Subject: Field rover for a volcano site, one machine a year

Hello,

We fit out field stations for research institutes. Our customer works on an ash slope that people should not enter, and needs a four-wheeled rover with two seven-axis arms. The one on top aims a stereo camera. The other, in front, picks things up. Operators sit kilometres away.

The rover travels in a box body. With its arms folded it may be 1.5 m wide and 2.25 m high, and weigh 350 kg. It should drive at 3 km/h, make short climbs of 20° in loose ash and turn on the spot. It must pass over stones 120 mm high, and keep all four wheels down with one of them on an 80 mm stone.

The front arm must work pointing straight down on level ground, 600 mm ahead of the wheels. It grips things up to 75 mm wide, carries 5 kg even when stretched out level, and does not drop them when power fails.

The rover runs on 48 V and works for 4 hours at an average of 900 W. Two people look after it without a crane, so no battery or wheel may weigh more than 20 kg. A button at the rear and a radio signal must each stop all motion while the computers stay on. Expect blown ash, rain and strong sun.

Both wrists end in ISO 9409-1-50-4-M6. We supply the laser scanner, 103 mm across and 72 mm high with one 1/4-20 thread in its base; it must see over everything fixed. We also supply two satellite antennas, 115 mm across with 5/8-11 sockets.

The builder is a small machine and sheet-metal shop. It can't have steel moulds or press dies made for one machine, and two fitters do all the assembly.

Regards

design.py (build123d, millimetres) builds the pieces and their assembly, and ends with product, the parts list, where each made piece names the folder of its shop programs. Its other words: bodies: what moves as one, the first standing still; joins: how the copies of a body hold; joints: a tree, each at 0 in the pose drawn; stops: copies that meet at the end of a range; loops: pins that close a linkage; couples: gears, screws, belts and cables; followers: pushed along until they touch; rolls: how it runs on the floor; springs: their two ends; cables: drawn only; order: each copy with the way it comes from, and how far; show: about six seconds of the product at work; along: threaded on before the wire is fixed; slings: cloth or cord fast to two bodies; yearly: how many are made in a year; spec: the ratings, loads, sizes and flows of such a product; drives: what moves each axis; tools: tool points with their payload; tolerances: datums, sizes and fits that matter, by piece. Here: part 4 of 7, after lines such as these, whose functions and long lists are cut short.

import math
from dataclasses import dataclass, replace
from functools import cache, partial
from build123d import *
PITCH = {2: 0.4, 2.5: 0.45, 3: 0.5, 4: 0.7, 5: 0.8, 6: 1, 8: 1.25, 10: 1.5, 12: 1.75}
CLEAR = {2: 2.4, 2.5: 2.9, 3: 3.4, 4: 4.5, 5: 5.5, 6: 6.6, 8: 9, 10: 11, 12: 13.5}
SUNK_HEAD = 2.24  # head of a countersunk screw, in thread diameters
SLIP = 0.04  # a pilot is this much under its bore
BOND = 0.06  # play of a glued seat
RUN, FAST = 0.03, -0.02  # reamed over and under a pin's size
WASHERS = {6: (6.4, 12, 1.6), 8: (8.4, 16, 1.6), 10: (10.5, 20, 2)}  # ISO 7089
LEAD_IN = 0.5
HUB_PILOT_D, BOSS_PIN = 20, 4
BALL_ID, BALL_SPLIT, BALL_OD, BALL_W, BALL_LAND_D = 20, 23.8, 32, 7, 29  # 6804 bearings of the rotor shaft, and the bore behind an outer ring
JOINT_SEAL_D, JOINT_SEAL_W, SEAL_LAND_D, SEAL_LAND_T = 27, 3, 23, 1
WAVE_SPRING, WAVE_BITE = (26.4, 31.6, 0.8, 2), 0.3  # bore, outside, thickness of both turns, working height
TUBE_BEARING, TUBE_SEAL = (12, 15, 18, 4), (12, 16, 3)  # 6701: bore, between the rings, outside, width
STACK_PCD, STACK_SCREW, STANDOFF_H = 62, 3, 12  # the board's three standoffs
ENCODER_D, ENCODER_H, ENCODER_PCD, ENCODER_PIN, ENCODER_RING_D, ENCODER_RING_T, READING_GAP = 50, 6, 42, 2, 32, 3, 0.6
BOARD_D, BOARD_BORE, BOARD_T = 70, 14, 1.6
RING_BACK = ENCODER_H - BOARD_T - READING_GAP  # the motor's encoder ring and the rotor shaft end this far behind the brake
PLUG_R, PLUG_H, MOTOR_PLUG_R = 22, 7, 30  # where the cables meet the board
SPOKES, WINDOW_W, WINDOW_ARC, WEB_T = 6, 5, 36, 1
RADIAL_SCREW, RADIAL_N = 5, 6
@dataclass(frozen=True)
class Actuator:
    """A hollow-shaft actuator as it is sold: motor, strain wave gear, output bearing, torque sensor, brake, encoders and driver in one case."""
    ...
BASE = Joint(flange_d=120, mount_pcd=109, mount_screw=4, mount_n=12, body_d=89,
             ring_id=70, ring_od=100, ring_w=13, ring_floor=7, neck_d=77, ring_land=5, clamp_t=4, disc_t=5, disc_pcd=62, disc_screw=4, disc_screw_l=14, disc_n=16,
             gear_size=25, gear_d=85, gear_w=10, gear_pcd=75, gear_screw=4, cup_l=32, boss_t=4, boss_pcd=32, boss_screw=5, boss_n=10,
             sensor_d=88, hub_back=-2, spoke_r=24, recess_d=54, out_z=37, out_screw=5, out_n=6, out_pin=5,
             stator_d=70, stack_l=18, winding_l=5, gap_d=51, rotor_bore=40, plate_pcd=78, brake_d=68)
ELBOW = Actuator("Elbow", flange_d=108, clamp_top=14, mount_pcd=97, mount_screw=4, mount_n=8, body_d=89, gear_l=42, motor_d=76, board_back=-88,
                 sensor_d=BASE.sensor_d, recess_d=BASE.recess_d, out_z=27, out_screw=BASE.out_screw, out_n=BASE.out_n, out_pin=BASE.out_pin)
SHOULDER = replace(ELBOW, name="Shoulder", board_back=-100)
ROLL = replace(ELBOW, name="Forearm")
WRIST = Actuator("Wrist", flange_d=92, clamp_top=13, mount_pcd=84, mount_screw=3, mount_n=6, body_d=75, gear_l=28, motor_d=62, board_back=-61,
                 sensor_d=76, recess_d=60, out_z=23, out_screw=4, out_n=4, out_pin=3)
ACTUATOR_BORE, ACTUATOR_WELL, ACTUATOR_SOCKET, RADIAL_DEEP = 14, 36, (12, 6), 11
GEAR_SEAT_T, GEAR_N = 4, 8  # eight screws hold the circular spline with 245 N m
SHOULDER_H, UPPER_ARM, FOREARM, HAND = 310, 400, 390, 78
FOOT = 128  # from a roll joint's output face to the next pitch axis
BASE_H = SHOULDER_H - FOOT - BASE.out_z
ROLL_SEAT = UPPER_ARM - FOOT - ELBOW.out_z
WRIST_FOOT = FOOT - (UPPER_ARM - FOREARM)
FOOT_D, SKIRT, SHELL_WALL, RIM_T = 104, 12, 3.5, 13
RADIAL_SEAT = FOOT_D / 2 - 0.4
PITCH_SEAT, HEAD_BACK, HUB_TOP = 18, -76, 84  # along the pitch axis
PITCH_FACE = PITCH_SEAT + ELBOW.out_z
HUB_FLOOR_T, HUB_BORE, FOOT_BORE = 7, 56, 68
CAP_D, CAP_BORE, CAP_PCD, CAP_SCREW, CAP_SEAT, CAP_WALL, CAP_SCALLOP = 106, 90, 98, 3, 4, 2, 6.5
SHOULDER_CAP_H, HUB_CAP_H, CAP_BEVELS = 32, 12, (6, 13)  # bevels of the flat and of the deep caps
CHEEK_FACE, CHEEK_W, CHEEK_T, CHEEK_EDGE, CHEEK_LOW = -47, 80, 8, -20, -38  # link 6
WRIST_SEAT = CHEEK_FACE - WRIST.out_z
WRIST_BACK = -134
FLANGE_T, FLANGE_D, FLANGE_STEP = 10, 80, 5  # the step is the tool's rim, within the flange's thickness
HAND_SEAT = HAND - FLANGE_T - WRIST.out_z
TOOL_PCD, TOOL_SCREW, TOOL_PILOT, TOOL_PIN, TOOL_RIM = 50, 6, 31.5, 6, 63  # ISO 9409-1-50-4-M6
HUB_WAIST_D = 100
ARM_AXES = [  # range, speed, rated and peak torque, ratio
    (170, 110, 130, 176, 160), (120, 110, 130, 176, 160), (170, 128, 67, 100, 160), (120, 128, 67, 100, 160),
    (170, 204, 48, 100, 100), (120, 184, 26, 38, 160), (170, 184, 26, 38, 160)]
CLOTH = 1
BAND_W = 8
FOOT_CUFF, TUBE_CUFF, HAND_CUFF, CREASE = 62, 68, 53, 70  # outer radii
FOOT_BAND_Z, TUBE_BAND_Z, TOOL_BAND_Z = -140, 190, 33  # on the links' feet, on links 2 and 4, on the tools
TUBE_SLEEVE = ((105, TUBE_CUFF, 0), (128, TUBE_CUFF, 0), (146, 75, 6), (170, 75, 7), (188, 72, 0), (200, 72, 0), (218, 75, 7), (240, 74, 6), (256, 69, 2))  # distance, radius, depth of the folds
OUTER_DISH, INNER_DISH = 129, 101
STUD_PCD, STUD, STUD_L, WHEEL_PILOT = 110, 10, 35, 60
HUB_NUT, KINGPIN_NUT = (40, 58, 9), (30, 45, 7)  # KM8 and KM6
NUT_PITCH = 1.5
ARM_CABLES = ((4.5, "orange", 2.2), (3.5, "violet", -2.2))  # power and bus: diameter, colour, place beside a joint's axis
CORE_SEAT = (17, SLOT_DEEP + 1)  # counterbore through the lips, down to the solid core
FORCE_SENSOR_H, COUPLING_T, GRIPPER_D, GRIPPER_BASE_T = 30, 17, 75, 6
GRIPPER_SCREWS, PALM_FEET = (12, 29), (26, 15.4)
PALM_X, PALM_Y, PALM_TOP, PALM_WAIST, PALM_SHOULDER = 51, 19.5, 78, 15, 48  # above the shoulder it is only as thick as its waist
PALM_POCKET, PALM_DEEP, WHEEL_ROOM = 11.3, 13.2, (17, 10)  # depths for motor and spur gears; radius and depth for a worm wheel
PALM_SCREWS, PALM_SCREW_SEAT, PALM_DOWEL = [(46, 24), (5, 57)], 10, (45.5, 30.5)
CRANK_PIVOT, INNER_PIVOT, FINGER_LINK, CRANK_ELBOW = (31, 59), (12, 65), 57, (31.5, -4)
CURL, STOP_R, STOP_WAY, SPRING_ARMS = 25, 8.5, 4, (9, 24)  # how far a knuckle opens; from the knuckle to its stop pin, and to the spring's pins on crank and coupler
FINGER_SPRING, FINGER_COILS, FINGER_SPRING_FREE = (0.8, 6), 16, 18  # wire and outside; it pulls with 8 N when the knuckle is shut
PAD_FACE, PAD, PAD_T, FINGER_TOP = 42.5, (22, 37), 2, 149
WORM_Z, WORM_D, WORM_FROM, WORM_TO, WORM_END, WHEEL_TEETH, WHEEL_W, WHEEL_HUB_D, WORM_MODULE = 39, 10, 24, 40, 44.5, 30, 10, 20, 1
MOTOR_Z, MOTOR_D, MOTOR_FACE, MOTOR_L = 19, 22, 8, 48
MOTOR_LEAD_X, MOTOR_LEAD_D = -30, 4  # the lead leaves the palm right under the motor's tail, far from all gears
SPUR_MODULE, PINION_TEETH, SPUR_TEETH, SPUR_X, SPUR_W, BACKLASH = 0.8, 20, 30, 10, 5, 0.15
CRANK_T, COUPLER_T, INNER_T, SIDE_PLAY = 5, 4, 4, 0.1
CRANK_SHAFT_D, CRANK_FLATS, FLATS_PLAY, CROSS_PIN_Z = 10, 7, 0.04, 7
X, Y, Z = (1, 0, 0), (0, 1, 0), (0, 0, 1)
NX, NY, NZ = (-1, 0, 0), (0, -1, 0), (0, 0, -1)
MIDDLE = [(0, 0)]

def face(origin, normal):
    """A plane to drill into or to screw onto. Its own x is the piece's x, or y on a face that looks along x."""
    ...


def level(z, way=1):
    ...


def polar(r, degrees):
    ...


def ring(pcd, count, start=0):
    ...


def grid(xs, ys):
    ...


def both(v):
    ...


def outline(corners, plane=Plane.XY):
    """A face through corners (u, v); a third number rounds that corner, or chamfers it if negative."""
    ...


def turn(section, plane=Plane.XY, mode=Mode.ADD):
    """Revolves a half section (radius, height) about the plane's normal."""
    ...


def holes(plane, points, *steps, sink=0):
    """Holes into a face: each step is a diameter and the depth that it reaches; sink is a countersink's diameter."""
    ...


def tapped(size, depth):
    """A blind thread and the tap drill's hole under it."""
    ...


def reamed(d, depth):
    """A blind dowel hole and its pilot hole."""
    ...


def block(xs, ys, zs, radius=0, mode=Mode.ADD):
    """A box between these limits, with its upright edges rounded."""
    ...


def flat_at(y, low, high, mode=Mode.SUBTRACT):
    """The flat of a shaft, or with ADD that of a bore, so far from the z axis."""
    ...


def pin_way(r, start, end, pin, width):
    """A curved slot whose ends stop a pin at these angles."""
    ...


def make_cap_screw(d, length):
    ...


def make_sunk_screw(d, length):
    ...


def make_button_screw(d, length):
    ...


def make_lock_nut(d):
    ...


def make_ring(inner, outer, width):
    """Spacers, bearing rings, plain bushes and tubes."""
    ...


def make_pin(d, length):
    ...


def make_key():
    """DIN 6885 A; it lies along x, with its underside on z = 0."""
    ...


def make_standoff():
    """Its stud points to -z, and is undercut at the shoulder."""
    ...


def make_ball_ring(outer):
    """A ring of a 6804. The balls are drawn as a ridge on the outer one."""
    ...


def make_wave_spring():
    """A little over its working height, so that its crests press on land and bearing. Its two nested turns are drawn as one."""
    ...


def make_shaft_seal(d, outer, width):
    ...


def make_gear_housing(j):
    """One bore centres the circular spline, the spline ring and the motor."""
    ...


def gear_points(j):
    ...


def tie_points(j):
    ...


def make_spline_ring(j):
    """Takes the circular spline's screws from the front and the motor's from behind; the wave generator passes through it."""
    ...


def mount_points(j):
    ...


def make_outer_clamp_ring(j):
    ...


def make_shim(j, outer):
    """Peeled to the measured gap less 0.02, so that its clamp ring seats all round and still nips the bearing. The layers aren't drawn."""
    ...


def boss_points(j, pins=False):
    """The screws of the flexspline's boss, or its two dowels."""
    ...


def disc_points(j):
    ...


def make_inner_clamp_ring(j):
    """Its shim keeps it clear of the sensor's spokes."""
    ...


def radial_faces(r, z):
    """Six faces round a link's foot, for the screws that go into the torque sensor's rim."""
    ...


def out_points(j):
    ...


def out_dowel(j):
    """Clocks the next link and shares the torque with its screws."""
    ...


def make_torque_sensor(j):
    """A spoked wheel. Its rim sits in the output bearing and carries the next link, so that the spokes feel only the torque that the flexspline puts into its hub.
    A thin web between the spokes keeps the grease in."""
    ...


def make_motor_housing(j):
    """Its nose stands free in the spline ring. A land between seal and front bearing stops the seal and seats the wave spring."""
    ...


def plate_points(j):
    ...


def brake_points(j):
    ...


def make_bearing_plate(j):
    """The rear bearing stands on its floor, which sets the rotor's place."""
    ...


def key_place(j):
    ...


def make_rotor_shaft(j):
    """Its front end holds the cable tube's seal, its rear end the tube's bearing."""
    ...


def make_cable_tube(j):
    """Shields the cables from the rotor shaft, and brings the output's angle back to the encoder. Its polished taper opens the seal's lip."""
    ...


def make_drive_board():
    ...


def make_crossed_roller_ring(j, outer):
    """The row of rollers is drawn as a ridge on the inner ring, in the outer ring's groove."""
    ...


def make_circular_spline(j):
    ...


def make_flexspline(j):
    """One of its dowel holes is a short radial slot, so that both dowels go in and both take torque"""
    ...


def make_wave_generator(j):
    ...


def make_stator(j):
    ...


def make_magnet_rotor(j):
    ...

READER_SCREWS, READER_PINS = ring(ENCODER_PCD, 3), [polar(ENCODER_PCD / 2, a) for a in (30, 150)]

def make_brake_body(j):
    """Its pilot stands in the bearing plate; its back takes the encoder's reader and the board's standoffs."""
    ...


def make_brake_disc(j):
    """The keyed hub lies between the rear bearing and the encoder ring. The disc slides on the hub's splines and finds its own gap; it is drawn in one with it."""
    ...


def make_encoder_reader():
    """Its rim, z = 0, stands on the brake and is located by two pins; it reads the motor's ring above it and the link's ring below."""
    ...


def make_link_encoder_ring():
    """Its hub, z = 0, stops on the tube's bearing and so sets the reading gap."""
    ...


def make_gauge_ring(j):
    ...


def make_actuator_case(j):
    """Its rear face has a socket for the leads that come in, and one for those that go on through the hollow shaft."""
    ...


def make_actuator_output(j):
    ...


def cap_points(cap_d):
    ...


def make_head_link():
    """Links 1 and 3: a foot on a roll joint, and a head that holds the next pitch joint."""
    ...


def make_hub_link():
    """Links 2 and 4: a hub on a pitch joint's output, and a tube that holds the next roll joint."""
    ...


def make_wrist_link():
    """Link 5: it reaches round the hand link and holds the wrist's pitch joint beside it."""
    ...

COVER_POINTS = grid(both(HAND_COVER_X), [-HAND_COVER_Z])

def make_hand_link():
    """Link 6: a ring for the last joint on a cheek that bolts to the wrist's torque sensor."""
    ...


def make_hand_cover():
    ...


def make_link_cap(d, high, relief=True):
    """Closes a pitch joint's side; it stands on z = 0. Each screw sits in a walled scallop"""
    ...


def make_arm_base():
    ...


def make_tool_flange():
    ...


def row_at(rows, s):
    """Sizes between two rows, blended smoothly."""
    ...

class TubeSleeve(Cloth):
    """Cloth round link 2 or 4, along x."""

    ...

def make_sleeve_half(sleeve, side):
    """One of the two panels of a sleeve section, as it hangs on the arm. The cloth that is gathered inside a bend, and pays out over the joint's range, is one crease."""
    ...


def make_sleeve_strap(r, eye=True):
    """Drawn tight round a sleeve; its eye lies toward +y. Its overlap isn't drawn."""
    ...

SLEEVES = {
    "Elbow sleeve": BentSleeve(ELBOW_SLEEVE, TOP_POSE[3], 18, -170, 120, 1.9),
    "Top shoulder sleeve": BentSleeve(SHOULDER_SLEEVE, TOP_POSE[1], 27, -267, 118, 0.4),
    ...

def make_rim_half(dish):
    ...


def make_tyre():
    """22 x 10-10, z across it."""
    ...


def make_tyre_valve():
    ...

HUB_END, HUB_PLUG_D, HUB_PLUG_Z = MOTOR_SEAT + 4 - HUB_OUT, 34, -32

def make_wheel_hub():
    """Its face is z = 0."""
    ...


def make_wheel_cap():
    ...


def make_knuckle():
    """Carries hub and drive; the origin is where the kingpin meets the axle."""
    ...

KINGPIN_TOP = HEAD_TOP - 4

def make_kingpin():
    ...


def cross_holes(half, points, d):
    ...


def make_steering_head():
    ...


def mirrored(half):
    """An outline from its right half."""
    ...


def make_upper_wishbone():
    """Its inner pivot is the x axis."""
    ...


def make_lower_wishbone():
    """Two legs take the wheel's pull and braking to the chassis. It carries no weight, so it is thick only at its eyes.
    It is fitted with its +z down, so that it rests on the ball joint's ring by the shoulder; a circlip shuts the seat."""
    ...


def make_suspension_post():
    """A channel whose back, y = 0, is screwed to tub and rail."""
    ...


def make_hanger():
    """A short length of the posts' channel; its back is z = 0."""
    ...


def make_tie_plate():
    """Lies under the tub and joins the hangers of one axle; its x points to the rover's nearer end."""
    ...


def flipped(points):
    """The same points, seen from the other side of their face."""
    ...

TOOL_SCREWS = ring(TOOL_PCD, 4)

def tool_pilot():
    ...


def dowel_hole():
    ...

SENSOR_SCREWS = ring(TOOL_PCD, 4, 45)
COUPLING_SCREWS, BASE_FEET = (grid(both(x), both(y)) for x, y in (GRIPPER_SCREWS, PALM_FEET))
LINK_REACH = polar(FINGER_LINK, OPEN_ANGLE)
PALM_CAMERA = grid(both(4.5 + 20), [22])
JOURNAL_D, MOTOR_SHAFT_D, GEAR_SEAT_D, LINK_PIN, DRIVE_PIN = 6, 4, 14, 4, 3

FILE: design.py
WORM_BUSH_D, WORM_BUSH_L, WORM_BUSH_X, CRANK_BUSH_D = JOURNAL_D + 2, 4, WORM_TO + SIDE_PLAY + 1, CRANK_SHAFT_D + 2
GEAR_FLAT, PINION_FLAT = 6.25, 1.5  # from the axis
DRIVER_MODULE, DRIVER_SOCKET, DRIVER_SOCKET_Y = (26, 20, 8), (10, 6, 4), 6  # it hangs under the gripper's base
MODULE_WELL, WELL_WAY_D, LEAD_CHANNEL = (36, 15), 22, (8, 8)  # in the coupling: its room, the way from the force sensor, and the way to the motor
COUPLER_LOW = PAD[0] / 2 + SIDE_PLAY
CRANK_LOW = COUPLER_LOW + COUPLER_T + SIDE_PLAY  # cranks and inner links run outside the palm's waist and the couplers
CRANK_L, COUPLER_L = math.hypot(*CRANK_ELBOW), math.dist(CRANK_ELBOW, LINK_REACH)
CRANK_LEAN = math.degrees(math.atan2(CRANK_ELBOW[1], CRANK_ELBOW[0]))
KNUCKLE_TURN = math.degrees(math.atan2(LINK_REACH[1] - CRANK_ELBOW[1], LINK_REACH[0] - CRANK_ELBOW[0])) - CRANK_LEAN  # from the crank's heading to the coupler's
SPRING_REACH = (Vector(*polar(SPRING_ARMS[1], KNUCKLE_TURN)) + Vector(SPRING_ARMS[0], 0))

FINGER_SPRING_L = round(SPRING_REACH.length - DRIVE_PIN, 2)
SIDE_VIEW = Plane.XZ  # x and z; its normal is -y


def make_force_sensor():
    r = GRIPPER_D / 2
    with BuildPart() as sensor:
        turn([*tool_pilot(), (r, 0), (r, 13), (r - 1, 13), (r - 1, 15), (r, 15), (r, FORCE_SENSOR_H, -1), (TOOL_PILOT / 2, FORCE_SENSOR_H, -LEAD_IN), (TOOL_PILOT / 2, FORCE_SENSOR_H - 6), (0, FORCE_SENSOR_H - 6)])
        holes(level(FORCE_SENSOR_H), TOOL_SCREWS, (11, FORCE_SENSOR_H - 7), (CLEAR[TOOL_SCREW], FORCE_SENSOR_H))
        holes(level(FORCE_SENSOR_H), SENSOR_SCREWS, *tapped(TOOL_SCREW, 10))
        dowel_hole()
    return sensor.part


def make_gripper_coupling():
    r, (wide, deep) = GRIPPER_D / 2, LEAD_CHANNEL
    with BuildPart() as coupling:
        turn([*tool_pilot(), (r, 0, -LEAD_IN), (r, COUPLING_T, -LEAD_IN), (0, COUPLING_T)])
        holes(level(COUPLING_T), SENSOR_SCREWS, (CLEAR[TOOL_SCREW], COUPLING_T), sink=SUNK_HEAD * TOOL_SCREW)
        holes(level(COUPLING_T), COUPLING_SCREWS, *tapped(4, 11))
        holes(level(COUPLING_T), MIDDLE, MODULE_WELL, (WELL_WAY_D, COUPLING_T + 5))
        with BuildSketch(level(COUPLING_T)):
            SlotCenterPoint((MOTOR_LEAD_X / 2, 0), (MOTOR_LEAD_X, 0), wide)
        extrude(amount=-deep, mode=Mode.SUBTRACT)
    return coupling.part


def make_gripper_base():
    r = GRIPPER_D / 2
    with BuildPart() as base:
        turn([(0, 0), (r, 0, -LEAD_IN), (r, GRIPPER_BASE_T, -LEAD_IN), (0, GRIPPER_BASE_T)])
        holes(level(GRIPPER_BASE_T), COUPLING_SCREWS, (CLEAR[4], GRIPPER_BASE_T))
        holes(level(GRIPPER_BASE_T), [(MOTOR_LEAD_X, 0)], (2 * MOTOR_LEAD_D, GRIPPER_BASE_T))
        holes(level(0, -1), BASE_FEET, (CLEAR[4], GRIPPER_BASE_T), sink=SUNK_HEAD * 4)
    return base.part


def round_groove(d, half, z):
    """Half of a seat along x, as a ball mill leaves it."""
    with Locations((0, 0, z)):
        Cylinder(d / 2, 2 * half, rotation=(0, 90, 0), mode=Mode.SUBTRACT)
    with Locations(*[(x, 0, z) for x in both(half)]):
        Sphere(d / 2, rotation=(0, 90, 0), mode=Mode.SUBTRACT)


def make_palm_half():
    """Lies from y = 0 on; two of them close round motor, gears, worms and wheels, and keep their grease in."""
    split, back, low, high = face((0, 0, 0), NY), face((0, PALM_Y, 0), Y), MOTOR_Z - MOTOR_D / 2 - 0.3, WORM_Z + 9.5
    gears, saddle = WORM_Z + SPUR_MODULE * (SPUR_TEETH / 2 + 1) + 1, MOTOR_Z + 7
    edge = [(PALM_X - 10, GRIPPER_BASE_T), (PALM_X, GRIPPER_BASE_T + 10, 6), (PALM_X, PALM_TOP, PALM_TOP - CRANK_PIVOT[1])]
    room = [(MOTOR_FACE, saddle), (MOTOR_FACE, low, 3.2), (WORM_BUSH_X, low, 3.2), (WORM_BUSH_X, high, 3.2)]
    with BuildPart() as palm:
        extrude(outline(mirrored(edge), SIDE_VIEW), -PALM_Y)
        block(both(PALM_X), (PALM_WAIST, PALM_Y), (PALM_SHOULDER, PALM_TOP), mode=Mode.SUBTRACT)
        extrude(outline(mirrored(room), SIDE_VIEW), -PALM_POCKET, mode=Mode.SUBTRACT)
        for way in (-1, 1):
            extrude(outline([(way * x, z, 3.2) for x, z in ((MOTOR_FACE, low), (18, low), (18, gears), (MOTOR_FACE, gears))], SIDE_VIEW), -PALM_DEEP, mode=Mode.SUBTRACT)
            holes(split, [(way * CRANK_PIVOT[0], CRANK_PIVOT[1])], (2 * WHEEL_ROOM[0], WHEEL_ROOM[1]), (CRANK_BUSH_D, PALM_WAIST))
            holes(split, [(way * INNER_PIVOT[0], INNER_PIVOT[1])], (LINK_PIN + RUN, PALM_WAIST))
            holes(split, [(way * PALM_DOWEL[0], PALM_DOWEL[1])], *reamed(DRIVE_PIN + RUN * (way < 0), 7))
            block([way * MOTOR_LEAD_X + x for x in both(MOTOR_LEAD_D / 2)], both(MOTOR_LEAD_D / 2), (0, low + 3), mode=Mode.SUBTRACT)
        round_groove(WORM_BUSH_D, WORM_END, WORM_Z)
        round_groove(MOTOR_D, MOTOR_FACE + 3, MOTOR_Z)
        holes(back, flipped(PALM_SCREWS), (6, PALM_Y - PALM_SCREW_SEAT), (CLEAR[3], PALM_Y))
        holes(split, [(-x, z) for x, z in PALM_SCREWS], *tapped(3, 7.5))
        holes(back, flipped(PALM_CAMERA), *tapped(3, 5))
        holes(level(GRIPPER_BASE_T, -1), flipped(grid(both(PALM_FEET[0]), [PALM_FEET[1]])), *tapped(4, 7.5))
    return palm.part


def gear_face(module, teeth, plane=Plane.XY, addendum=1):
    """Involute teeth of 20 degrees, with a tooth on the plane's x."""
    pitch, pressure = module * teeth / 2, math.radians(20)
    base, root, tip = pitch * math.cos(pressure), pitch - 1.25 * module, pitch + addendum * module

    def half(r):
        angle = math.acos(min(base / r, 1))
        return math.degrees((math.pi * module - BACKLASH * 2) / (4 * pitch) + math.tan(pressure) - pressure - math.tan(angle) + angle)

    edges, step, start = [], 360 / teeth, max(base, root + 0.05)
    for a in (step * k for k in range(teeth)):
        for way in (-1, 1):
            edges.append(Edge.make_three_point_arc(*(polar(r, a + way * half(r)) for r in (start, (start + tip) / 2, tip))))
            edges.append(Edge.make_line(polar(root, a + way * half(start)), polar(start, a + way * half(start))))
        edges.append(Edge.make_line(polar(tip, a - half(tip)), polar(tip, a + half(tip))))
        edges.append(Edge.make_line(polar(root, a + half(start)), polar(root, a + step - half(start))))
    return plane * Face(Wire(edges))


def make_spur_gear(teeth, shaft, flat):
    with BuildPart() as gear:
        extrude(gear_face(SPUR_MODULE, teeth), SPUR_W, dir=Z)
        holes(level(SPUR_W), MIDDLE, (shaft + BOND, SPUR_W))
        flat_at(flat + BOND / 2, 0, SPUR_W, Mode.ADD)
    return gear.part


WORM_LEAD = math.pi * WORM_MODULE
WORM_HELIX = math.degrees(math.atan(WORM_MODULE / WORM_D))


def make_worm_wheel(hand):
    """Its throat wraps round the worm; the hollow of its flanks is left off."""
    pitch, half = WORM_MODULE * WHEEL_TEETH / 2, WHEEL_ROOM[1] - SIDE_PLAY
    twist = hand * math.degrees(WHEEL_W * math.tan(math.radians(WORM_HELIX)) / pitch)
    with BuildPart() as wheel:
        start = Plane((0, 0, -WHEEL_W / 2), x_dir=(*polar(1, -twist / 2), 0), z_dir=Z)
        add(Solid.extrude_linear_with_rotation(gear_face(WORM_MODULE, WHEEL_TEETH, start, 1.3), (0, 0, 0), (0, 0, WHEEL_W), twist))
        Torus(pitch + WORM_D / 2, WORM_D / 2 - WORM_MODULE, rotation=(0, 0, 180 / WHEEL_TEETH), mode=Mode.SUBTRACT)
        Cylinder(WHEEL_HUB_D / 2, 2 * half)
        holes(level(half), MIDDLE, (CRANK_SHAFT_D, 2 * half))
        cross_holes(WHEEL_HUB_D / 2, [(0, CROSS_PIN_Z)], DRIVE_PIN)
    return wheel.part


CRANK_SHAFT_END = CRANK_LOW + CRANK_T - 0.2


def crank_shaft_blank():
    r = (CRANK_SHAFT_D - RUN) / 2
    return [(0, -CRANK_SHAFT_END), (r, -CRANK_SHAFT_END, -0.3), (r, CRANK_SHAFT_END, -0.3), (0, CRANK_SHAFT_END)]


def make_crank_shaft():
    """Pinned in its worm wheel; two flats at each end drive a crank, which a screw holds against their shoulders."""
    r, end = CRANK_SHAFT_D / 2, CRANK_SHAFT_END
    with BuildPart() as shaft:
        turn(crank_shaft_blank())
        for way, side in grid(both(1), both(1)):
            block(both(r), sorted((side * (CRANK_FLATS - FLATS_PLAY) / 2, side * r)), sorted((way * CRANK_LOW, way * end)), mode=Mode.SUBTRACT)
        for way in (-1, 1):
            holes(level(way * end, way), MIDDLE, *tapped(4, 8))
        cross_holes(r, [(0, CROSS_PIN_Z)], DRIVE_PIN + FAST)
    return shaft.part


WORM_TIP, WORM_ROOT = WORM_D / 2 + WORM_MODULE, WORM_D / 2 - 1.25 * WORM_MODULE


def worm_gap(r):
    """Width of the worm's groove at a radius."""
    return WORM_LEAD / 2 + BACKLASH + 2 * (r - WORM_D / 2) * math.tan(math.radians(20))


def worm_blank(stock=0):
    """With stock to grind off its journals."""
    journal, neck, seat = (JOURNAL_D - RUN) / 2 + stock, WORM_ROOT - 0.25, GEAR_SEAT_D / 2
    end = [(neck, WORM_FROM), (WORM_TIP, WORM_FROM), (WORM_TIP, WORM_TO), (journal, WORM_TO), (journal, WORM_END, -0.3 - stock), (0, WORM_END)]
    middle = [(neck, 5 - WORM_FROM), (seat + 0.5, 5 - WORM_FROM), (seat + 0.5, SPUR_X), (seat, SPUR_X), (seat, SPUR_X + SPUR_W, -0.3), (neck, SPUR_X + SPUR_W)]
    return [(p[0], -p[1], *p[2:]) for p in end[::-1]] + middle + end


def make_worm_shaft():
    """A right-hand worm toward +z and a left-hand one toward -z; both grooves cross +x at the cranks' pivots."""
    groove = outline([(r, way * worm_gap(r) / 2) for r, way in ((WORM_ROOT, -1), (WORM_TIP + 0.2, -1), (WORM_TIP + 0.2, 1), (WORM_ROOT, 1))], Plane.XZ)
    with BuildPart() as shaft:
        turn(worm_blank())
        flat_at(GEAR_FLAT, SPUR_X, SPUR_X + SPUR_W)
        coil = Solid.sweep(groove, Wire([Edge.make_helix(WORM_LEAD, WORM_LEAD, WORM_D / 2)]), is_frenet=True)
        for k in range(-3, 4):
            right = Pos(0, 0, CRANK_PIVOT[0] + k * WORM_LEAD) * coil
            add(right, mode=Mode.SUBTRACT)
            add(right.mirror(Plane.XY), mode=Mode.SUBTRACT)
    return shaft.part


CRANK_PINS = [(LINK_PIN, CRANK_L), (DRIVE_PIN, CRANK_L + STOP_R), (DRIVE_PIN, CRANK_L - SPRING_ARMS[0])]  # knuckle, stop and spring: diameter, place
COUPLER_PINS = [(LINK_PIN, COUPLER_L), (DRIVE_PIN, SPRING_ARMS[1])]


def make_crank():
    """It lies along x."""
    with BuildPart() as crank:
        with BuildSketch():
            Circle(CRANK_SHAFT_D - 1.5)
            SlotCenterPoint((CRANK_PINS[1][1] / 2, 0), (CRANK_PINS[1][1] - 1, 0), 12)
            with BuildSketch(mode=Mode.SUBTRACT):
                Circle(CRANK_SHAFT_D / 2)
                Rectangle(CRANK_SHAFT_D, CRANK_FLATS, mode=Mode.INTERSECT)
        extrude(amount=CRANK_T)
        for d, x in CRANK_PINS:
            holes(level(CRANK_T), [(x, 0)], (d + FAST, CRANK_T))
    return crank.part


def make_coupler():
    """From the knuckle along x to the fingertip. The crank's stop pin runs in its slot: at one end the pads stand parallel, at the other they curl round the work."""
    heel = -STOP_R - 4.5
    with BuildPart() as coupler:
        extrude(outline([(-5, 5, 4.8), (-5, heel, 4.8), (9, heel, 8), (COUPLER_L + 5, -5, 4.5), (COUPLER_L + 5, 5, 4.8)]), COUPLER_T, dir=Z)
        with BuildSketch():
            pin_way(STOP_R, 360 - KNUCKLE_TURN, 360 - KNUCKLE_TURN + CURL, DRIVE_PIN, STOP_WAY)
        extrude(amount=COUPLER_T, mode=Mode.SUBTRACT)
        holes(level(COUPLER_T), MIDDLE, (LINK_PIN + RUN, COUPLER_T))
        for d, x in COUPLER_PINS:
            holes(level(COUPLER_T), [(x, 0)], (d + FAST, COUPLER_T))
    return coupler.part


def make_finger_spring():
    """The room that its coils take up between their two pins; the hooks are left off."""
    wire, outer = FINGER_SPRING
    return make_ring(outer - 2 * wire, outer, FINGER_SPRING_L)


def make_inner_link():
    with BuildPart() as link:
        with BuildSketch():
            SlotCenterPoint((FINGER_LINK / 2, 0), (FINGER_LINK, 0), 10)
        extrude(amount=INNER_T)
        holes(level(INNER_T), [(0, 0), (FINGER_LINK, 0)], (LINK_PIN + FAST, INNER_T))
    return link.part


TIP_PIN = (CRANK_PIVOT[0] - INNER_PIVOT[0], CRANK_PIVOT[1] - INNER_PIVOT[1])
TIP_FACE, TIP_TOP = PAD_FACE + PAD_T - INNER_PIVOT[0] - LINK_REACH[0], FINGER_TOP - INNER_PIVOT[1] - LINK_REACH[1]


def make_fingertip():
    """The inner link's pin is its z axis, and the pad faces -x."""
    side = [(TIP_FACE, -6, 4), (8, -6, 4), (TIP_PIN[0] + 3, -15, 5), (TIP_PIN[0] + 7, -3, 5), (6, 14, 10), (TIP_FACE + 5, TIP_TOP, 2), (TIP_FACE, TIP_TOP)]
    with BuildPart() as tip:
        extrude(outline(side), PAD[0] / 2, both=True)
        Cylinder(4.5, 2 * PALM_WAIST)
        holes(level(PALM_WAIST), [(0, 0), TIP_PIN], (LINK_PIN + RUN, 2 * PALM_WAIST))
    return tip.part


def make_finger_pad():
    with BuildPart() as pad:
        block(both(PAD[0] / 2), (-PAD[1], 0), (0, PAD_T), 1)
    return pad.part


def make_gripper_motor():
    r = (MOTOR_D - SLIP) / 2
    with BuildPart() as motor:
        turn([(0, -MOTOR_L), (r, -MOTOR_L, -1), (r, 0), (2.03, 0), (2.03, -8), (0, -8)])
    return motor.part


def make_motor_shaft():
    """Its z is the gripper's x."""
    with BuildPart() as shaft:
        turn([(0, MOTOR_FACE - 7.9), (MOTOR_SHAFT_D / 2, MOTOR_FACE - 7.9), (MOTOR_SHAFT_D / 2, SPUR_X + SPUR_W, -0.3), (0, SPUR_X + SPUR_W)])
        flat_at(PINION_FLAT, SPUR_X, SPUR_X + SPUR_W)
    return shaft.part


def make_gripper_driver():
    """A potted module, with the motor's socket in its -x end and the one for supply and bus on top."""
    (length, width, high), (long, wide, tall) = DRIVER_MODULE, DRIVER_SOCKET
    with BuildPart() as module:
        block(both(length / 2), both(width / 2), (0, high), 1.5)
        block(both(long / 2), [DRIVER_SOCKET_Y + y for y in both(wide / 2)], (high, high + tall))
        block((-length / 2 - 3, -length / 2), both(wide / 2), (high - tall - 1, high - 1))
    return module.part


def make_hand_camera():
    """It looks along +y."""
    with BuildPart() as camera:
        block(both(30), both(11), (0, 20), 3)
        turn([(0, 0), (8, 0), (8, 12), (6.5, 12), (6, 10), (0, 10.5)], face((0, 11, 10), Y))
        holes(level(20), [(x, 0) for x, _ in PALM_CAMERA], (6, 4), (CLEAR[3], 20))
    return camera.part


# ================================================================ the list of pieces, their places and the order of work
MAKERS, PIECES, PLACES = {}, {}, {}
BODIES = {"chassis": []}
JOINS, JOINTS, STOPS, LOOPS, COUPLES, FOLLOWERS, SPRINGS, SLINGS, DRIVES, CABLES, TOOLS, WHEELS = ([] for _ in range(12))
HERE = Location()
FLIP, TO_X, TO_Y = Rot(180, 0, 0), Rot(0, 90, 0), Rot(-90, 0, 0)
AL_6061, AL_7075, AL_SHEET, AL_PROFILE, AL_CAST = "aluminium 6061-T6", "aluminium 7075-T6", "aluminium 5052-H32", "aluminium 6063-T6", "aluminium A356"
STEEL_42, BLACK_AL = "alloy steel 42CrMo4", "black anodised"
SCREWS = {"Cap": ("ISO4762", make_cap_screw), "Countersunk": ("ISO10642", make_sunk_screw), "Button": ("ISO7380", make_button_screw)}


def made(name, maker, material, finish, **more):
    MAKERS[name] = maker
    PIECES[name] = {"folder": name.lower().replace(" ", "_"), "material": material, "finish": finish, **more}


def bought(name, maker, sold_as, finish=None, grams=None, **more):
    MAKERS[name] = maker
    PIECES[name] = {"bought": sold_as, **({"finish": finish} if finish else {}), **({"grams": grams} if grams else {}), **more}


def thread(d, start, end, male=False, pitch=None):
    return {"male": male, "d": d, "pitch": pitch or PITCH[d], "from": list(start), "to": list(end)}


def spot(frame, point=(0, 0, 0)):
    return [round(v, 4) for v in (frame * Pos(*point)).position]


def heading(frame, way=Z):
    return [round(v, 6) for v in ((frame * Pos(*way)).position - frame.position).normalized()]


def hinge(name, on, moves, frame, axis=Z, **more):
    JOINTS.append({"name": name, "type": "hinge", "on": on, "moves": moves, "at": spot(frame), "axis": heading(frame, axis), **more})


def join(how, first, *others):
    JOINS.extend([first, other, how] for other in others)


def on_body(bench, *pieces):
    """The copy of one of these pieces that is on a bench's body."""
    return next(copy for copy in BODIES[bench.body] if copy.rsplit("-", 1)[0] in pieces)


def run(body, frame, *stations):
    """Part of a cable's way on one body: points, each with the way that the cable heads there."""
    return [[body, spot(frame, point), heading(frame, way)] for point, way in stations]


def cable(d, colour, *runs):
    CABLES.append({"d": d, "finish": {"violet": "#7a4fb0"}.get(colour, colour) + " plastic", "through": [station for part in runs for station in part]})


class Bench:
    """Puts pieces in the order of the calls. Places and ways are given in its frame; a named bench builds a group aside."""

    def __init__(self, frame=HERE, body="chassis", name=None, steps=None):
        self.frame, self.body, self.name, self.steps = frame, body, name, [] if steps is None else steps

    def at(self, place=HERE, body=None):
        """The same bench, seen from another frame or working on another body."""
        return Bench(self.frame * place, body or self.body, self.name, self.steps)

    def aside(self, name, place=HERE, body=None):
        return Bench(self.frame * place, body or self.body, name)

    def copy(self, piece, place=HERE, body=None):
        PLACES.setdefault(piece, []).append(self.frame * place)
        name = f"{piece}-{len(PLACES[piece])}"
        BODIES.setdefault(body or self.body, []).append(name)
        return name

    def step(self, copies, way=Z, travel=0):
        self.steps.append({"put": copies, **({"from": heading(self.frame, way), "travel": travel} if travel else {})})
        return copies

    def sideways(self, way, far):
        """The last step's pieces are first brought in from the side."""
        step = self.steps[-1]
        travel = step.pop("travel")
        step["path"] = [[travel * v for v in step.pop("from")], [far * v for v in heading(self.frame, way)]]

    def put(self, piece, place=HERE, way=Z, travel=0, body=None):
        return self.step([self.copy(piece, place, body)], way, travel)[0]

    def many(self, piece, places, way=Z, travel=0):
        return self.step([self.copy(piece, place) for place in places], way, travel)

    def unit(self, parts, place=HERE, way=Z, travel=0):
        """The parts of one bought unit, each with its body."""
        return self.step([self.copy(piece, place, body) for piece, body in parts], way, travel)

    def wind(self, piece, place):
        self.steps.append({"put": [self.copy(piece, place)], "in_place": "wound"})
        return self.steps[-1]["put"][0]

    def take(self, group, way=Z, travel=0):
        self.steps.append({"group": group.name, "steps": group.steps})
        self.step(["@" + group.name], way, travel)

    def screws(self, kind, d, length, plane, points, travel=0, lock_nut=False, lock="thread lock"):
        """Cap screws are of class 12.9, the others 10.9. Those that have no lock nut go in with medium thread lock, or have a nylon patch."""
        name, (standard, maker) = f"{kind} screw M{d}x{length}" + ("" if lock_nut else f", {lock}"), SCREWS[kind]
        bought(name, partial(maker, d, length), f"{standard} M{d}x{length}", "zinc steel")
        return self.many(name, [plane.location * Pos(*p) for p in points], tuple(plane.z_dir), travel or length + 2)

    def washers(self, d, plane, points, travel):
        """Returns the plane of their top faces."""
        name = f"Washer M{d}"
        bought(name, partial(make_ring, *WASHERS[d]), f"ISO7089 M{d}")
        self.many(name, [plane.location * Pos(*p) for p in points], tuple(plane.z_dir), travel)
        return plane.offset(WASHERS[d][2])

    def light_screws(self, d, length, plane, points, travel):
        """Through a printed piece: on washers, and tightened to a quarter of the usual torque."""
        self.screws("Cap", d, length, self.washers(d, plane, points, travel), points, travel, lock="nylon patch")

    def core_screws(self, length, plane, points):
        """Through a profile's counterbores; their washers bear on its core."""
        self.screws("Cap", 8, length, self.washers(8, plane.offset(-CORE_SEAT[1]), points, CORE_SEAT[1] + 2), points, length + CORE_SEAT[1])

    def nuts(self, d, plane, points, travel=0):
        name = f"Lock nut M{d}"
        bought(name, partial(make_lock_nut, d), f"ISO10511 M{d}")
        return self.many(name, [plane.location * Pos(*p) for p in points], tuple(plane.z_dir), travel or 2 * d)


def dowels(bench, d, length, points, z, way=Z, travel=0):
    bought(f"Dowel {d}x{length}", partial(make_pin, d, length), f"ISO2338 {d}x{length}")
    return bench.many(f"Dowel {d}x{length}", [Pos(*p, z) for p in points], way, travel or length + 2)


def tapped_at(points, d, z0, z1):
    return [thread(d, (*p, z0), (*p, z1)) for p in points]


# ================================================================ arms, put together
for part, maker in (("gear housing", make_gear_housing), ("outer clamp ring", make_outer_clamp_ring), ("torque sensor", make_torque_sensor)):
    made(f"Base {part}", partial(maker, BASE), AL_7075, "aluminium")
made("Base inner clamp ring", partial(make_inner_clamp_ring, BASE), STEEL_42, "blackened steel")
made("Base outer shim", partial(make_shim, BASE, True), "stainless steel 304", "stainless steel")
for part, grams in (("outer", 200), ("inner", 150)):
    bought(f"Base bearing {part} ring", partial(make_crossed_roller_ring, BASE, part == "outer"),
           f"crossed roller bearing {BASE.ring_id} x {BASE.ring_od} x {BASE.ring_w}, sealed, split outer ring, 27.7 kN", "ground steel", grams)
BRAKE_UNIT = "spring-applied brake 68, 1.2 N m, 48 V 8 W"
made("Joint inner shim", partial(make_shim, BASE, False), "stainless steel 304", "stainless steel")
made("Joint spline ring", partial(make_spline_ring, BASE), AL_7075, "aluminium")
made("Joint bearing plate", partial(make_bearing_plate, BASE), AL_6061, "aluminium")
bought("Joint brake", partial(make_brake_body, BASE), BRAKE_UNIT, "blackened steel", 170,
       threads=tapped_at(ring(STACK_PCD, 3), STACK_SCREW, BASE.brake_back, BASE.brake_back + 7) + tapped_at(READER_SCREWS, STACK_SCREW, BASE.brake_back, BASE.brake_back + 5))
bought("Joint brake disc", partial(make_brake_disc, BASE), BRAKE_UNIT, "steel", 38)
bought("Joint strain gauges", partial(make_gauge_ring, BASE), f"strain gauge full bridge on a foil ring {2 * BASE.spoke_r + WINDOW_W:g}, 350 ohm", "amber plastic", 2)
made("Shoulder motor housing", partial(make_motor_housing, BASE), AL_6061, "aluminium")
made("Shoulder rotor shaft", partial(make_rotor_shaft, BASE), "stainless steel 303", "stainless steel")
made("Shoulder cable tube", partial(make_cable_tube, BASE), "stainless steel 304", "stainless steel")
MOTOR_UNIT = f"frameless motor {BASE.stator_d} x {BASE.stack_l}, 48 V, 1.25 N m, 4 N m peak, with a thermistor in the winding"
GEAR_UNIT = f"strain wave gear set, cup type, size {BASE.gear_size}, ratio 160, high-torque version, 140 N m average, 229 N m peak"
bought("Shoulder stator", partial(make_stator, BASE), MOTOR_UNIT, "copper", 250)
bought("Shoulder magnet rotor", partial(make_magnet_rotor, BASE), MOTOR_UNIT, "nickel", 95)
for part, maker, grams in (("circular spline", make_circular_spline, 150), ("flexspline", make_flexspline, 62), ("wave generator", make_wave_generator, 78)):
    bought(f"Shoulder {part}", partial(maker, BASE), GEAR_UNIT, "ground steel", grams)
for unit, size, number, masses in ((SHOULDER, 25, 1, (1650, 400)), (ELBOW, 25, 3, (1450, 400)), (ROLL, 25, 4, (1450, 400)), (WRIST, 20, 5, (750, 220))):
    _, _, rated, peak, ratio = ARM_AXES[number]
    sold_as = (f"hollow-shaft servo actuator with strain wave gear size {size}, ratio {ratio}, 48 V, {rated} N m, {peak} N m peak, "
               "with output bearing, torque sensor, brake, two encoders and CAN driver with safe torque off")
    rim = [thread(RADIAL_SCREW, spot(side.location), spot(side.location, (0, 0, -RADIAL_DEEP))) for side in radial_faces(unit.sensor_d / 2, unit.out_z - SKIRT / 2) if unit is not WRIST]
    bought(f"{unit.name} actuator", partial(make_actuator_case, unit), sold_as, BLACK_AL, masses[0])
    bought(f"{unit.name} actuator output", partial(make_actuator_output, unit), sold_as, "aluminium", masses[1], threads=tapped_at(out_points(unit), unit.out_screw, unit.out_z, unit.clamp_top + 1) + rim)
bought("Rotor bearing outer ring", partial(make_ball_ring, True), "BEARING 6804")
bought("Rotor bearing inner ring", partial(make_ball_ring, False), "BEARING 6804")
for part, low, grams in (("inner", 0, 1.4), ("outer", 1, 1.7)):
    bought(f"Tube bearing {part} ring", partial(make_ring, *TUBE_BEARING[low:low + 2], TUBE_BEARING[3]), "thin section ball bearing 6701, 12 x 18 x 4, sealed", "ground steel", grams, material="bearing steel 100Cr6")
bought("Joint seal", partial(make_shaft_seal, BALL_ID, JOINT_SEAL_D, JOINT_SEAL_W), "rotary shaft seal 20 x 27 x 3, FKM", "black rubber", 1.5, material="rubber FKM")
bought("Tube seal", partial(make_shaft_seal, *TUBE_SEAL), "rotary shaft seal {} x {} x {}, FKM".format(*TUBE_SEAL), "black rubber", 0.5, material="rubber FKM")
# It holds the rotor on the rear bearing's floor against the wave generator's thrust, 140 N at the peak torque.
bought("Wave spring", make_wave_spring, "nested wave spring for a 32 bore, 31.6 x 26.4, 2 turns of 0.4, FREE 3.6, 180 N at a height of 2", "steel", 1.5, material="spring steel", flexible=True)
bought("Brake key", make_key, "parallel key DIN6885 A 3 x 3 x 10, steel C45", "steel", 0.66, material="steel C45")
bought("Encoder reader", make_encoder_reader, "dual absolute magnetic encoder read head, 3.3 V", "green plastic", 12)
bought("Motor encoder ring", partial(make_ring, BALL_ID, ENCODER_RING_D, ENCODER_RING_T), "magnetic encoder ring 20 x 32 x 3", "dark grey plastic", 8)
bought("Link encoder ring", make_link_encoder_ring, "magnetic encoder ring 12 x 32 x 3 on a hub", "dark grey plastic", 12)
bought("Board spacer", make_standoff, f"male-female hexagon standoff M3 x {STANDOFF_H} + 6, 5.5 across flats, brass", "brass", 2.67, material="brass",
       threads=[thread(STACK_SCREW, (0, 0, -0.75), (0, 0, -6), True), thread(STACK_SCREW, (0, 0, STANDOFF_H), (0, 0, STANDOFF_H - 6))])
made("Drive board", make_drive_board, "FR4", "green")
made("Arm base", make_arm_base, AL_6061, "light grey paint")
made("Head link", make_head_link, AL_CAST, "light grey paint")
made("Hub link", make_hub_link, AL_CAST, "light grey paint")
made("Wrist link", make_wrist_link, AL_CAST, "light grey paint")
made("Hand link", make_hand_link, AL_6061, "aluminium")
made("Tool flange", make_tool_flange, AL_7075, "aluminium")
made("Hand cover", make_hand_cover, "PA12", "light grey plastic")
made("Shoulder cap", partial(make_link_cap, CAP_D, SHOULDER_CAP_H), "PA12", "light grey plastic")
made("Hub cap", partial(make_link_cap, CAP_D, HUB_CAP_H, False), "PA12", "light grey plastic")
made("Wrist cap", partial(make_link_cap, WRIST.flange_d, HUB_CAP_H, False), "PA12", "light grey plastic")
made("Foot band", partial(make_ring, FOOT_D, 2 * (FOOT_CUFF - CLOTH), BAND_W), "foam", "dark grey foam")
TUBE_WAIST = row_at(TUBE_SLEEVE, TUBE_BAND_Z)[0]
made("Tube band", partial(make_ring, HUB_WAIST_D, 2 * (TUBE_WAIST - CLOTH), BAND_W), "foam", "dark grey foam")
HALVES = {"left": 1, "right": -1}
for title, sleeve in SLEEVES.items():
    for half, side in HALVES.items():
        made(f"{title} {half}", partial(make_sleeve_half, sleeve, side), "fabric", "#ecebe2 fabric")
made("Tube sleeve", partial(make_sleeve_half, TubeSleeve(), 1), "fabric", "#ecebe2 fabric")
bought("Waist strap", partial(make_sleeve_strap, FOOT_CUFF, False), "hook-and-loop strap 8 x 450", "grey fabric", 3, material="fabric")
for title, radius, length in (("Foot strap", FOOT_CUFF, 450), ("Tube strap", TUBE_WAIST, 500)):
    bought(title, partial(make_sleeve_strap, radius), f"hook-and-loop strap 8 x {length} with a cable loop", "white fabric", 4, material="fabric")

def build_joint(seat, name, j, number, angle, output):
    """One joint, built on the bench and screwed into the link that carries it. The seat's frame is the joint's.

    The round flexspline goes into the circular spline first. The motor follows from behind: its seal slides onto the tube's taper in plain view,
    and then its shaft is turned by hand while the wave generator enters the cup."""
    travel, speed, rated, peak, ratio = ARM_AXES[number]
    rotor, turned = name + " rotor", Rot(0, 0, angle)
    b = seat.aside(name + " joint")
    b.put("Base gear housing")
    b.put("Shoulder circular spline", HERE, NZ, 25)
    b.put("Joint spline ring", HERE, NZ, 15)
    b.screws("Cap", j.gear_screw, GEAR_SEAT_T + j.gear_w + 6, level(j.gear_front + GEAR_SEAT_T), gear_points(j), 60)
    b.put("Base outer shim", Pos(0, 0, j.seat_top), Z, 3)

    out = b.aside(name + " output", turned, output)
    out.unit([("Base bearing outer ring", seat.body), ("Base bearing inner ring", output)])
    out.put("Base outer clamp ring", Rot(0, 0, -angle), Z, 5, seat.body)
    sensor = out.put("Base torque sensor", HERE, Z, 35)
    out.put("Joint inner shim", Pos(0, 0, j.ring_floor), NZ, 15)
    out.put("Base inner clamp ring", HERE, NZ, 15)
    out.screws("Cap", j.disc_screw, j.disc_screw_l, level(j.ring_floor - j.disc_t, -1), disc_points(j), j.disc_screw_l + 10)
    pins = dowels(out, BOSS_PIN, 12, boss_points(j, True), j.hub_back - j.boss_t, NZ) + dowels(out, j.out_pin, 2 * j.out_pin + 6, out_dowel(j), j.out_z - j.out_pin - 5)
    cup = out.put("Shoulder flexspline", HERE, NZ, 6)
    out.screws("Cap", j.boss_screw, 2 * j.boss_t + 6, level(j.hub_back - j.boss_t, -1), boss_points(j), 45)
    tube = out.put("Shoulder cable tube", Pos(0, 0, j.tube_end), NZ, 45)
    gauges = out.put("Joint strain gauges", Pos(0, 0, j.ring_top), Z, 20)
    b.take(out, Z, j.clamp_top - j.tube_end)

    m = b.aside(name + " motor")
    bearing = [("Rotor bearing outer ring", seat.body), ("Rotor bearing inner ring", rotor)]
    housing = m.put("Shoulder motor housing")
    seal = m.put("Joint seal", Pos(0, 0, j.seal_floor), Z, 8)
    preload = m.put("Wave spring", Pos(0, 0, j.wall_back + BALL_W - WAVE_BITE / 2), NZ, 50)
    stator = m.put("Shoulder stator", HERE, NZ, 40)
    spindle = m.aside(name + " spindle", body=rotor)
    shaft = spindle.put("Shoulder rotor shaft")
    magnets = spindle.put("Shoulder magnet rotor", HERE, NZ, 55)
    inner_seal = spindle.put("Tube seal", Pos(0, 0, j.gear_front - TUBE_SEAL[2]), Z, 5)
    front = spindle.unit(bearing, Pos(0, 0, j.wall_back), Z, 27)
    rear = spindle.unit(bearing, Pos(0, 0, j.rear_ball - BALL_W), NZ, 35)
    m.take(spindle, NZ, 65)
    m.put("Joint bearing plate", HERE, NZ, 35)
    m.screws("Countersunk", STACK_SCREW, 10, level(j.plate_back, -1), plate_points(j))
    plug = m.put("Shoulder wave generator", HERE, Z, 12, rotor)
    b.take(m, NZ, j.gear_front - j.tube_end + 5)
    b.screws("Cap", STACK_SCREW, 5 * math.ceil((j.motor_seat - j.plate_back) / 5 + 1), level(j.plate_back, -1), tie_points(j))

    o, tip = b.at(turned, output), j.brake_back - RING_BACK
    tail = b.unit([("Tube bearing outer ring", rotor), ("Tube bearing inner ring", output)], Pos(0, 0, tip), NZ, 12)
    b.put("Brake key", key_place(j), Y, 40, rotor)
    b.unit([("Joint brake", seat.body), ("Joint brake disc", rotor)], HERE, NZ, 28)
    b.screws("Countersunk", STACK_SCREW, 20, level(j.brake_back, -1), brake_points(j))
    motor_ring = b.put("Motor encoder ring", Pos(0, 0, tip), NZ, 12, rotor)
    b.put("Encoder reader", Pos(0, 0, j.brake_back), NZ, 14)
    b.screws("Countersunk", STACK_SCREW, 10, level(j.brake_back - ENCODER_H, -1), READER_SCREWS)
    link_ring = o.put("Link encoder ring", Pos(0, 0, tip), NZ, 8)
    b.many("Board spacer", [Pos(*p, j.brake_back) * FLIP for p in ring(STACK_PCD, 3)], NZ, 8)
    b.put("Drive board", Pos(0, 0, j.board_front) * FLIP, NZ, 5)
    b.screws("Cap", STACK_SCREW, 6, level(j.board_back, -1), ring(STACK_PCD, 3))
    seat.take(b, Z, 15 - j.board_back)
    seat.screws("Countersunk", j.mount_screw, 10 * math.ceil(j.clamp_top / 10), level(j.clamp_top), mount_points(j), 45)

    join("press", housing, seal)
    join("press", shaft, front[1], rear[1], inner_seal, tail[0])
    join("press", sensor, *pins)
    # The encoder rings take a retaining compound that lets go when warmed, so that the output can be drawn for new grease.
    for first, second in ((shaft, plug), (housing, stator), (shaft, magnets), (shaft, motor_ring), (sensor, tube), (tube, link_ring), (sensor, gauges)):
        join("glue", first, second)
    hinge(name, seat.body, output, seat.frame, range=[-travel - angle, travel - angle])
    hinge(rotor, seat.body, rotor, seat.frame)
    SPRINGS.append({"copy": preload, "from": [seat.body, spot(seat.frame, (0, 0, j.wall_back + BALL_W))], "to": [seat.body, spot(seat.frame, (0, 0, j.seal_floor - SEAL_LAND_T))]})
    COUPLES.append({"follows": rotor, "drive": name, "ratio": -ratio, "between": [plug, cup], "unit": True})
    DRIVES.append({"joint": name, "by": [stator, magnets], "rated": rated, "peak": peak, "speed": speed, "brake": True})
    cable(3, "blue", run(seat.body, seat.frame, ((0, -j.lead_way, j.stack_back - j.winding_l), NZ), ((0, -j.lead_way, j.brake_back), NZ), ((-11, -18, j.board_front + 3), (-1, 0.6, 0)),
                         ((7 - MOTOR_PLUG_R, -2, j.board_front + 3.8), (-1, 1, 0))))
    cable(1, "white", run(seat.body, seat.frame, ((0, -j.lead_way - 2, j.stack_back - j.winding_l), NZ), ((0, -j.lead_way - 2, j.brake_back), NZ), ((-1, -PLUG_R - 3, j.board_front + 3), NZ)))
    cable(1.5, "red", run(seat.body, seat.frame, ((*polar(j.brake_d / 2, 80), j.brake_back + 4), (*polar(1, 80), -1)), ((*polar(BOARD_D / 2 - 5, 65), j.board_front + 4), NZ)))
    cable(1.2, "grey", run(seat.body, seat.frame, ((0, ENCODER_D / 2 - 3, j.brake_back - ENCODER_H), NZ), ((0, ENCODER_D / 2 - 3, j.board_front), NZ)))
    cable(1.2, "white", run(output, o.frame, ((0, j.spoke_r, j.ring_top + 1.6), NY), ((0, 9, j.ring_top + 1.6), NY), ((0, 4, j.ring_top - 4), NZ)),
          run(seat.body, seat.frame, ((0, 4, j.board_back + 1), NZ), ((0, 8.5, j.board_back - 5), Y), ((0, 13, j.board_back), Z)))
    return seat.at(turned, output)


def fit_actuator(seat, name, j, number, angle, output):
    """A bought actuator, plugged in and screwed into the link that carries it. The seat's frame is the joint's."""
    travel, speed, rated, peak, _ = ARM_AXES[number]
    out = seat.at(Rot(0, 0, angle), output)
    parts = seat.step([seat.copy(f"{j.name} actuator"), out.copy(f"{j.name} actuator output")], Z, 15 - j.board_back)
    seat.screws("Countersunk", j.mount_screw, 20, level(j.clamp_top), mount_points(j), 45)
    join("press", parts[1], *dowels(out, j.out_pin, 2 * j.out_pin + 6, out_dowel(j), j.out_z - j.out_pin - 5))
    hinge(name, seat.body, output, seat.frame, range=[-travel - angle, travel - angle])
    DRIVES.append({"joint": name, "by": parts, "rated": rated, "peak": peak, "speed": speed, "brake": True})
    return out


def through_joint(seat, out, j, x):
    """From a joint's board, through its tube, to its output. Each lead is threaded with its plugs on: the power plug is 10 x 2, the bus plug 6.5 x 4."""
    return (run(seat.body, seat.frame, ((x, -PLUG_R, j.board_back - PLUG_H), Y), ((x, -15, j.board_back - PLUG_H), Y), ((x, 0, j.board_back + 8), Z))
            + run(out.body, out.frame, ((x, 0, j.ring_top), Z)))


def pitch_way(j, x):
    plug = PITCH_SEAT + j.board_back - PLUG_H
    return (((x, 0, 6 - FOOT), Z), ((x, -22, -82), (0, -1, 1.2)), ((x, -48, -50), (0, -1, 0.7)), ((x, -60, -43), NY), ((x, plug + 8, -42), NY), ((x, plug, -PLUG_R - 6), Z), ((x, plug, -PLUG_R), Z))


def hub_way(x):
    """A loop under the hub's cap pays out, so that the next joint is plugged in before it goes into its seat."""
    r = 26 + x
    loop = [((u, y, v), (-v, 0, u)) for y, (u, v) in ((68, polar(r, 180)), (74, polar(r, 270)), (76, polar(r, 0)))]
    return (((x, 44, 0), Y), ((x - 8, 61, 12 + x), (-1, 0.5, 0.3)), *loop, ((x, 64, 50), (-0.3, -0.2, 1)), ((x, 38, 94), (0, -0.6, 0.8)),
            ((x, PLUG_R, ROLL_SEAT + ELBOW.board_back - PLUG_H), Z))


def wrist_way(x):
    return (((x, 0, 2 - WRIST_FOOT), Z), ((x, -18, -99), NY), ((x, -54, -94), (0, -1, 0.32)), ((x, -92, -68), (0, -0.7, 0.7)), ((x, -110, -41), (0, -0.7, 0.7)), ((x, -120, -34.5), NY),
            ((x, WRIST_SEAT + WRIST.board_back + 2, -34.5), NY), ((x, WRIST_SEAT + WRIST.board_back - PLUG_H, -PLUG_R - 2), Z))


def hand_way(x):
    plug = HAND_SEAT + WRIST.board_back - PLUG_H
    return ((x, -54, 0), Y), ((x, -40, -15), NZ), ((x, -26, plug - 8), Y), ((x, PLUG_R - 14, plug - 7), Y), ((x, PLUG_R, plug), (0, 1, 1))


def close_with(link, cap, d, plane):
    link.put(cap, plane.location, tuple(plane.z_dir), 45)
    link.screws("Cap", CAP_SCREW, 8, plane.offset(CAP_SEAT), cap_points(d), 32)


def build_arm(foot, arm, pose):
    """Builds an arm on its base, which is in place. Returns its links, and the way through its last joint."""
    links, joints = [foot], []

    def add_joint(number, j, place):
        seat = links[-1].at(place)
        build = fit_actuator if isinstance(j, Actuator) else build_joint
        joints.append((seat, build(seat, f"{arm} A{number + 1}", j, number, pose[number], f"{arm} link {number + 1}"), j))
        return joints[-1][1]

    def stand_on(out, piece, foot_height):
        link = out.at(Pos(0, 0, joints[-1][2].out_z + foot_height))
        link.put(piece, HERE, Z, SKIRT + 5)
        for side in radial_faces(RADIAL_SEAT, -foot_height - SKIRT / 2):
            link.screws("Countersunk", RADIAL_SCREW, 16, side, MIDDLE)
        links.append(link)
        return link

    out = add_joint(0, BASE, Pos(0, 0, BASE_H))
    for number, j, cap, roll in ((1, SHOULDER, "Shoulder cap", ELBOW), (3, ELBOW, "Hub cap", ROLL)):
        head = stand_on(out, "Head link", FOOT)
        out = add_joint(number, j, Pos(0, PITCH_SEAT, 0) * TO_Y)
        close_with(head, cap, CAP_D, face((0, HEAD_BACK, 0), NY))
        links.append(hub := head.at(Rot(0, pose[number], 0), out.body))
        hub.put("Hub link", HERE, Y, SKIRT + 5)
        hub.screws("Cap", j.out_screw, 16, face((0, PITCH_FACE + HUB_FLOOR_T, 0), Y), out_points(j), 50)
        out = add_joint(number + 1, roll, Pos(0, 0, ROLL_SEAT))
        close_with(hub, "Hub cap", CAP_D, face((0, HUB_TOP, 0), Y))
    wrist = stand_on(out, "Wrist link", WRIST_FOOT)
    out = add_joint(5, WRIST, Pos(0, WRIST_SEAT, 0) * TO_Y)
    close_with(wrist, "Wrist cap", WRIST.flange_d, face((0, WRIST_BACK, 0), NY))
    links.append(hand := wrist.at(Rot(0, pose[5], 0), out.body))
    hand.put("Hand link", HERE, Y, 10)
    hand.screws("Cap", WRIST.out_screw, 16, face((0, CHEEK_FACE + CHEEK_T, 0), Y), out_points(WRIST), 36)
    out = add_joint(6, WRIST, Pos(0, 0, HAND_SEAT))
    hand.put("Hand cover", HERE, Y, 70)
    hand.screws("Cap", CAP_SCREW, 10, face((0, CHEEK_EDGE + 5, 0), Y), COVER_POINTS, 60)
    links.append(flange := out.at(Pos(0, 0, HAND - HAND_SEAT)))
    flange.put("Tool flange", HERE, Z, 8)
    flange.screws("Countersunk", WRIST.out_screw, 12, level(-FLANGE_STEP), out_points(WRIST))

    for k, way in enumerate((partial(pitch_way, SHOULDER), hub_way, partial(pitch_way, ELBOW), hub_way, wrist_way, hand_way)):
        for d, colour, x in ARM_CABLES:
            cable(d, colour, through_joint(*joints[k], x), run(links[k + 1].body, links[k + 1].frame, *way(x)))
    return links, partial(through_joint, *joints[-1])


def dress_arm(arm, links, pose):
    """Five sleeve sections lap over each other. Each hangs on a foam band; those over the pitch joints fold between two links."""
    def band(k, piece, z):
        copy = links[k].wind(piece, Pos(0, 0, z))
        join("glue", on_body(links[k], "Head link", "Hub link", "Wrist link"), copy)
        return copy

    def bent(part, k, upper):
        title = "Elbow sleeve" if (arm, part) == ("top", "elbow") else f"{arm.capitalize()} {part} sleeve"
        seat = band(k, "Foot band", FOOT_BAND_Z + (FOOT - WRIST_FOOT) * (k == 5))
        bend = links[k].at(Plane((0, 0, 0), x_dir=Z, z_dir=(0, math.copysign(1, pose[k]), 0)).location * Rot(0, 0, SLEEVES[title].lean))
        if part == "shoulder":  # wrapped once round the base, where there is no room beside it
            halves = [bend.wind(f"{title} {half}", HERE) for half in HALVES]
        else:
            halves = [bend.put(f"{title} {half}", HERE, (0, 0, side), 180) for half, side in HALVES.items()]
        join("sew", *halves)  # one seam of each section is sewn, the other is hook-and-loop tape, so that it comes off
        join("glue", seat, *halves)  # hook-and-loop tape as well; the upper cuff is elastic and only grips
        SLINGS.extend([half, links[k].body, links[upper].body] for half in halves)
        return halves

    def straight(k):
        seat, along = band(k, "Tube band", TUBE_BAND_Z), Plane((0, 0, 0), x_dir=Z, z_dir=Y).location
        halves = [links[k].at(along * Rot(turn_by, 0, 0)).put("Tube sleeve", HERE, Z, 90) for turn_by in (0, 180)]
        join("sew", *halves)
        join("glue", seat, *halves)
        return halves

    bent("wrist", 5, 7)
    straight(4)
    bent("elbow", 3, 4)
    tube, shoulder = straight(2), bent("shoulder", 1, 2)
    join("tie", links[1].wind("Foot strap" if arm == "front" else "Waist strap", Pos(0, 0, FOOT_BAND_Z)), *shoulder)
    if arm == "front":
        join("tie", links[2].wind("Tube strap", Pos(0, 0, TUBE_BAND_Z)), *tube)


# ================================================================ wheel corners, put together
made("Outer rim half", partial(make_rim_half, OUTER_DISH), AL_SHEET, "polished aluminium")
made("Inner rim half", partial(make_rim_half, INNER_DISH), AL_SHEET, "polished aluminium")
made("Wheel hub", make_wheel_hub, STEEL_42, "zinc steel", threads=[thread(HUB_NUT[0], (0, 0, HUB_END), (0, 0, HUB_END + 13), True, NUT_PITCH)])
made("Wheel cap", make_wheel_cap, AL_6061, BLACK_AL)
made("Kingpin", make_kingpin, STEEL_42, "zinc steel", threads=[thread(KINGPIN_NUT[0], (0, 0, KINGPIN_TOP), (0, 0, KINGPIN_TOP - 11), True, NUT_PITCH)])
made("Knuckle", make_knuckle, AL_7075, BLACK_AL)
made("Steering head", make_steering_head, AL_7075, BLACK_AL)
made("Upper wishbone", make_upper_wishbone, AL_7075, BLACK_AL)
made("Lower wishbone", make_lower_wishbone, AL_7075, BLACK_AL)
made("Suspension post", make_suspension_post, AL_6061, BLACK_AL)
made("Hanger", make_hanger, AL_6061, BLACK_AL)
made("Tie plate", make_tie_plate, AL_6061, BLACK_AL)
bought("Tyre", make_tyre, "knobbly all-terrain tyre 22 x 10-10 with inner tube", "#5a554f rubber", 6500, material="rubber NR")
bought("Tyre valve", make_tyre_valve, "inner tube valve stem with cap", "black rubber", 8, material="rubber EPDM")
bought("Wheel stud", partial(make_pin, STUD, STUD_L), f"threaded stud M{STUD} x {STUD_L}, 10.9", "zinc steel", 17, threads=[thread(STUD, (0, 0, 0), (0, 0, STUD_L), True)])
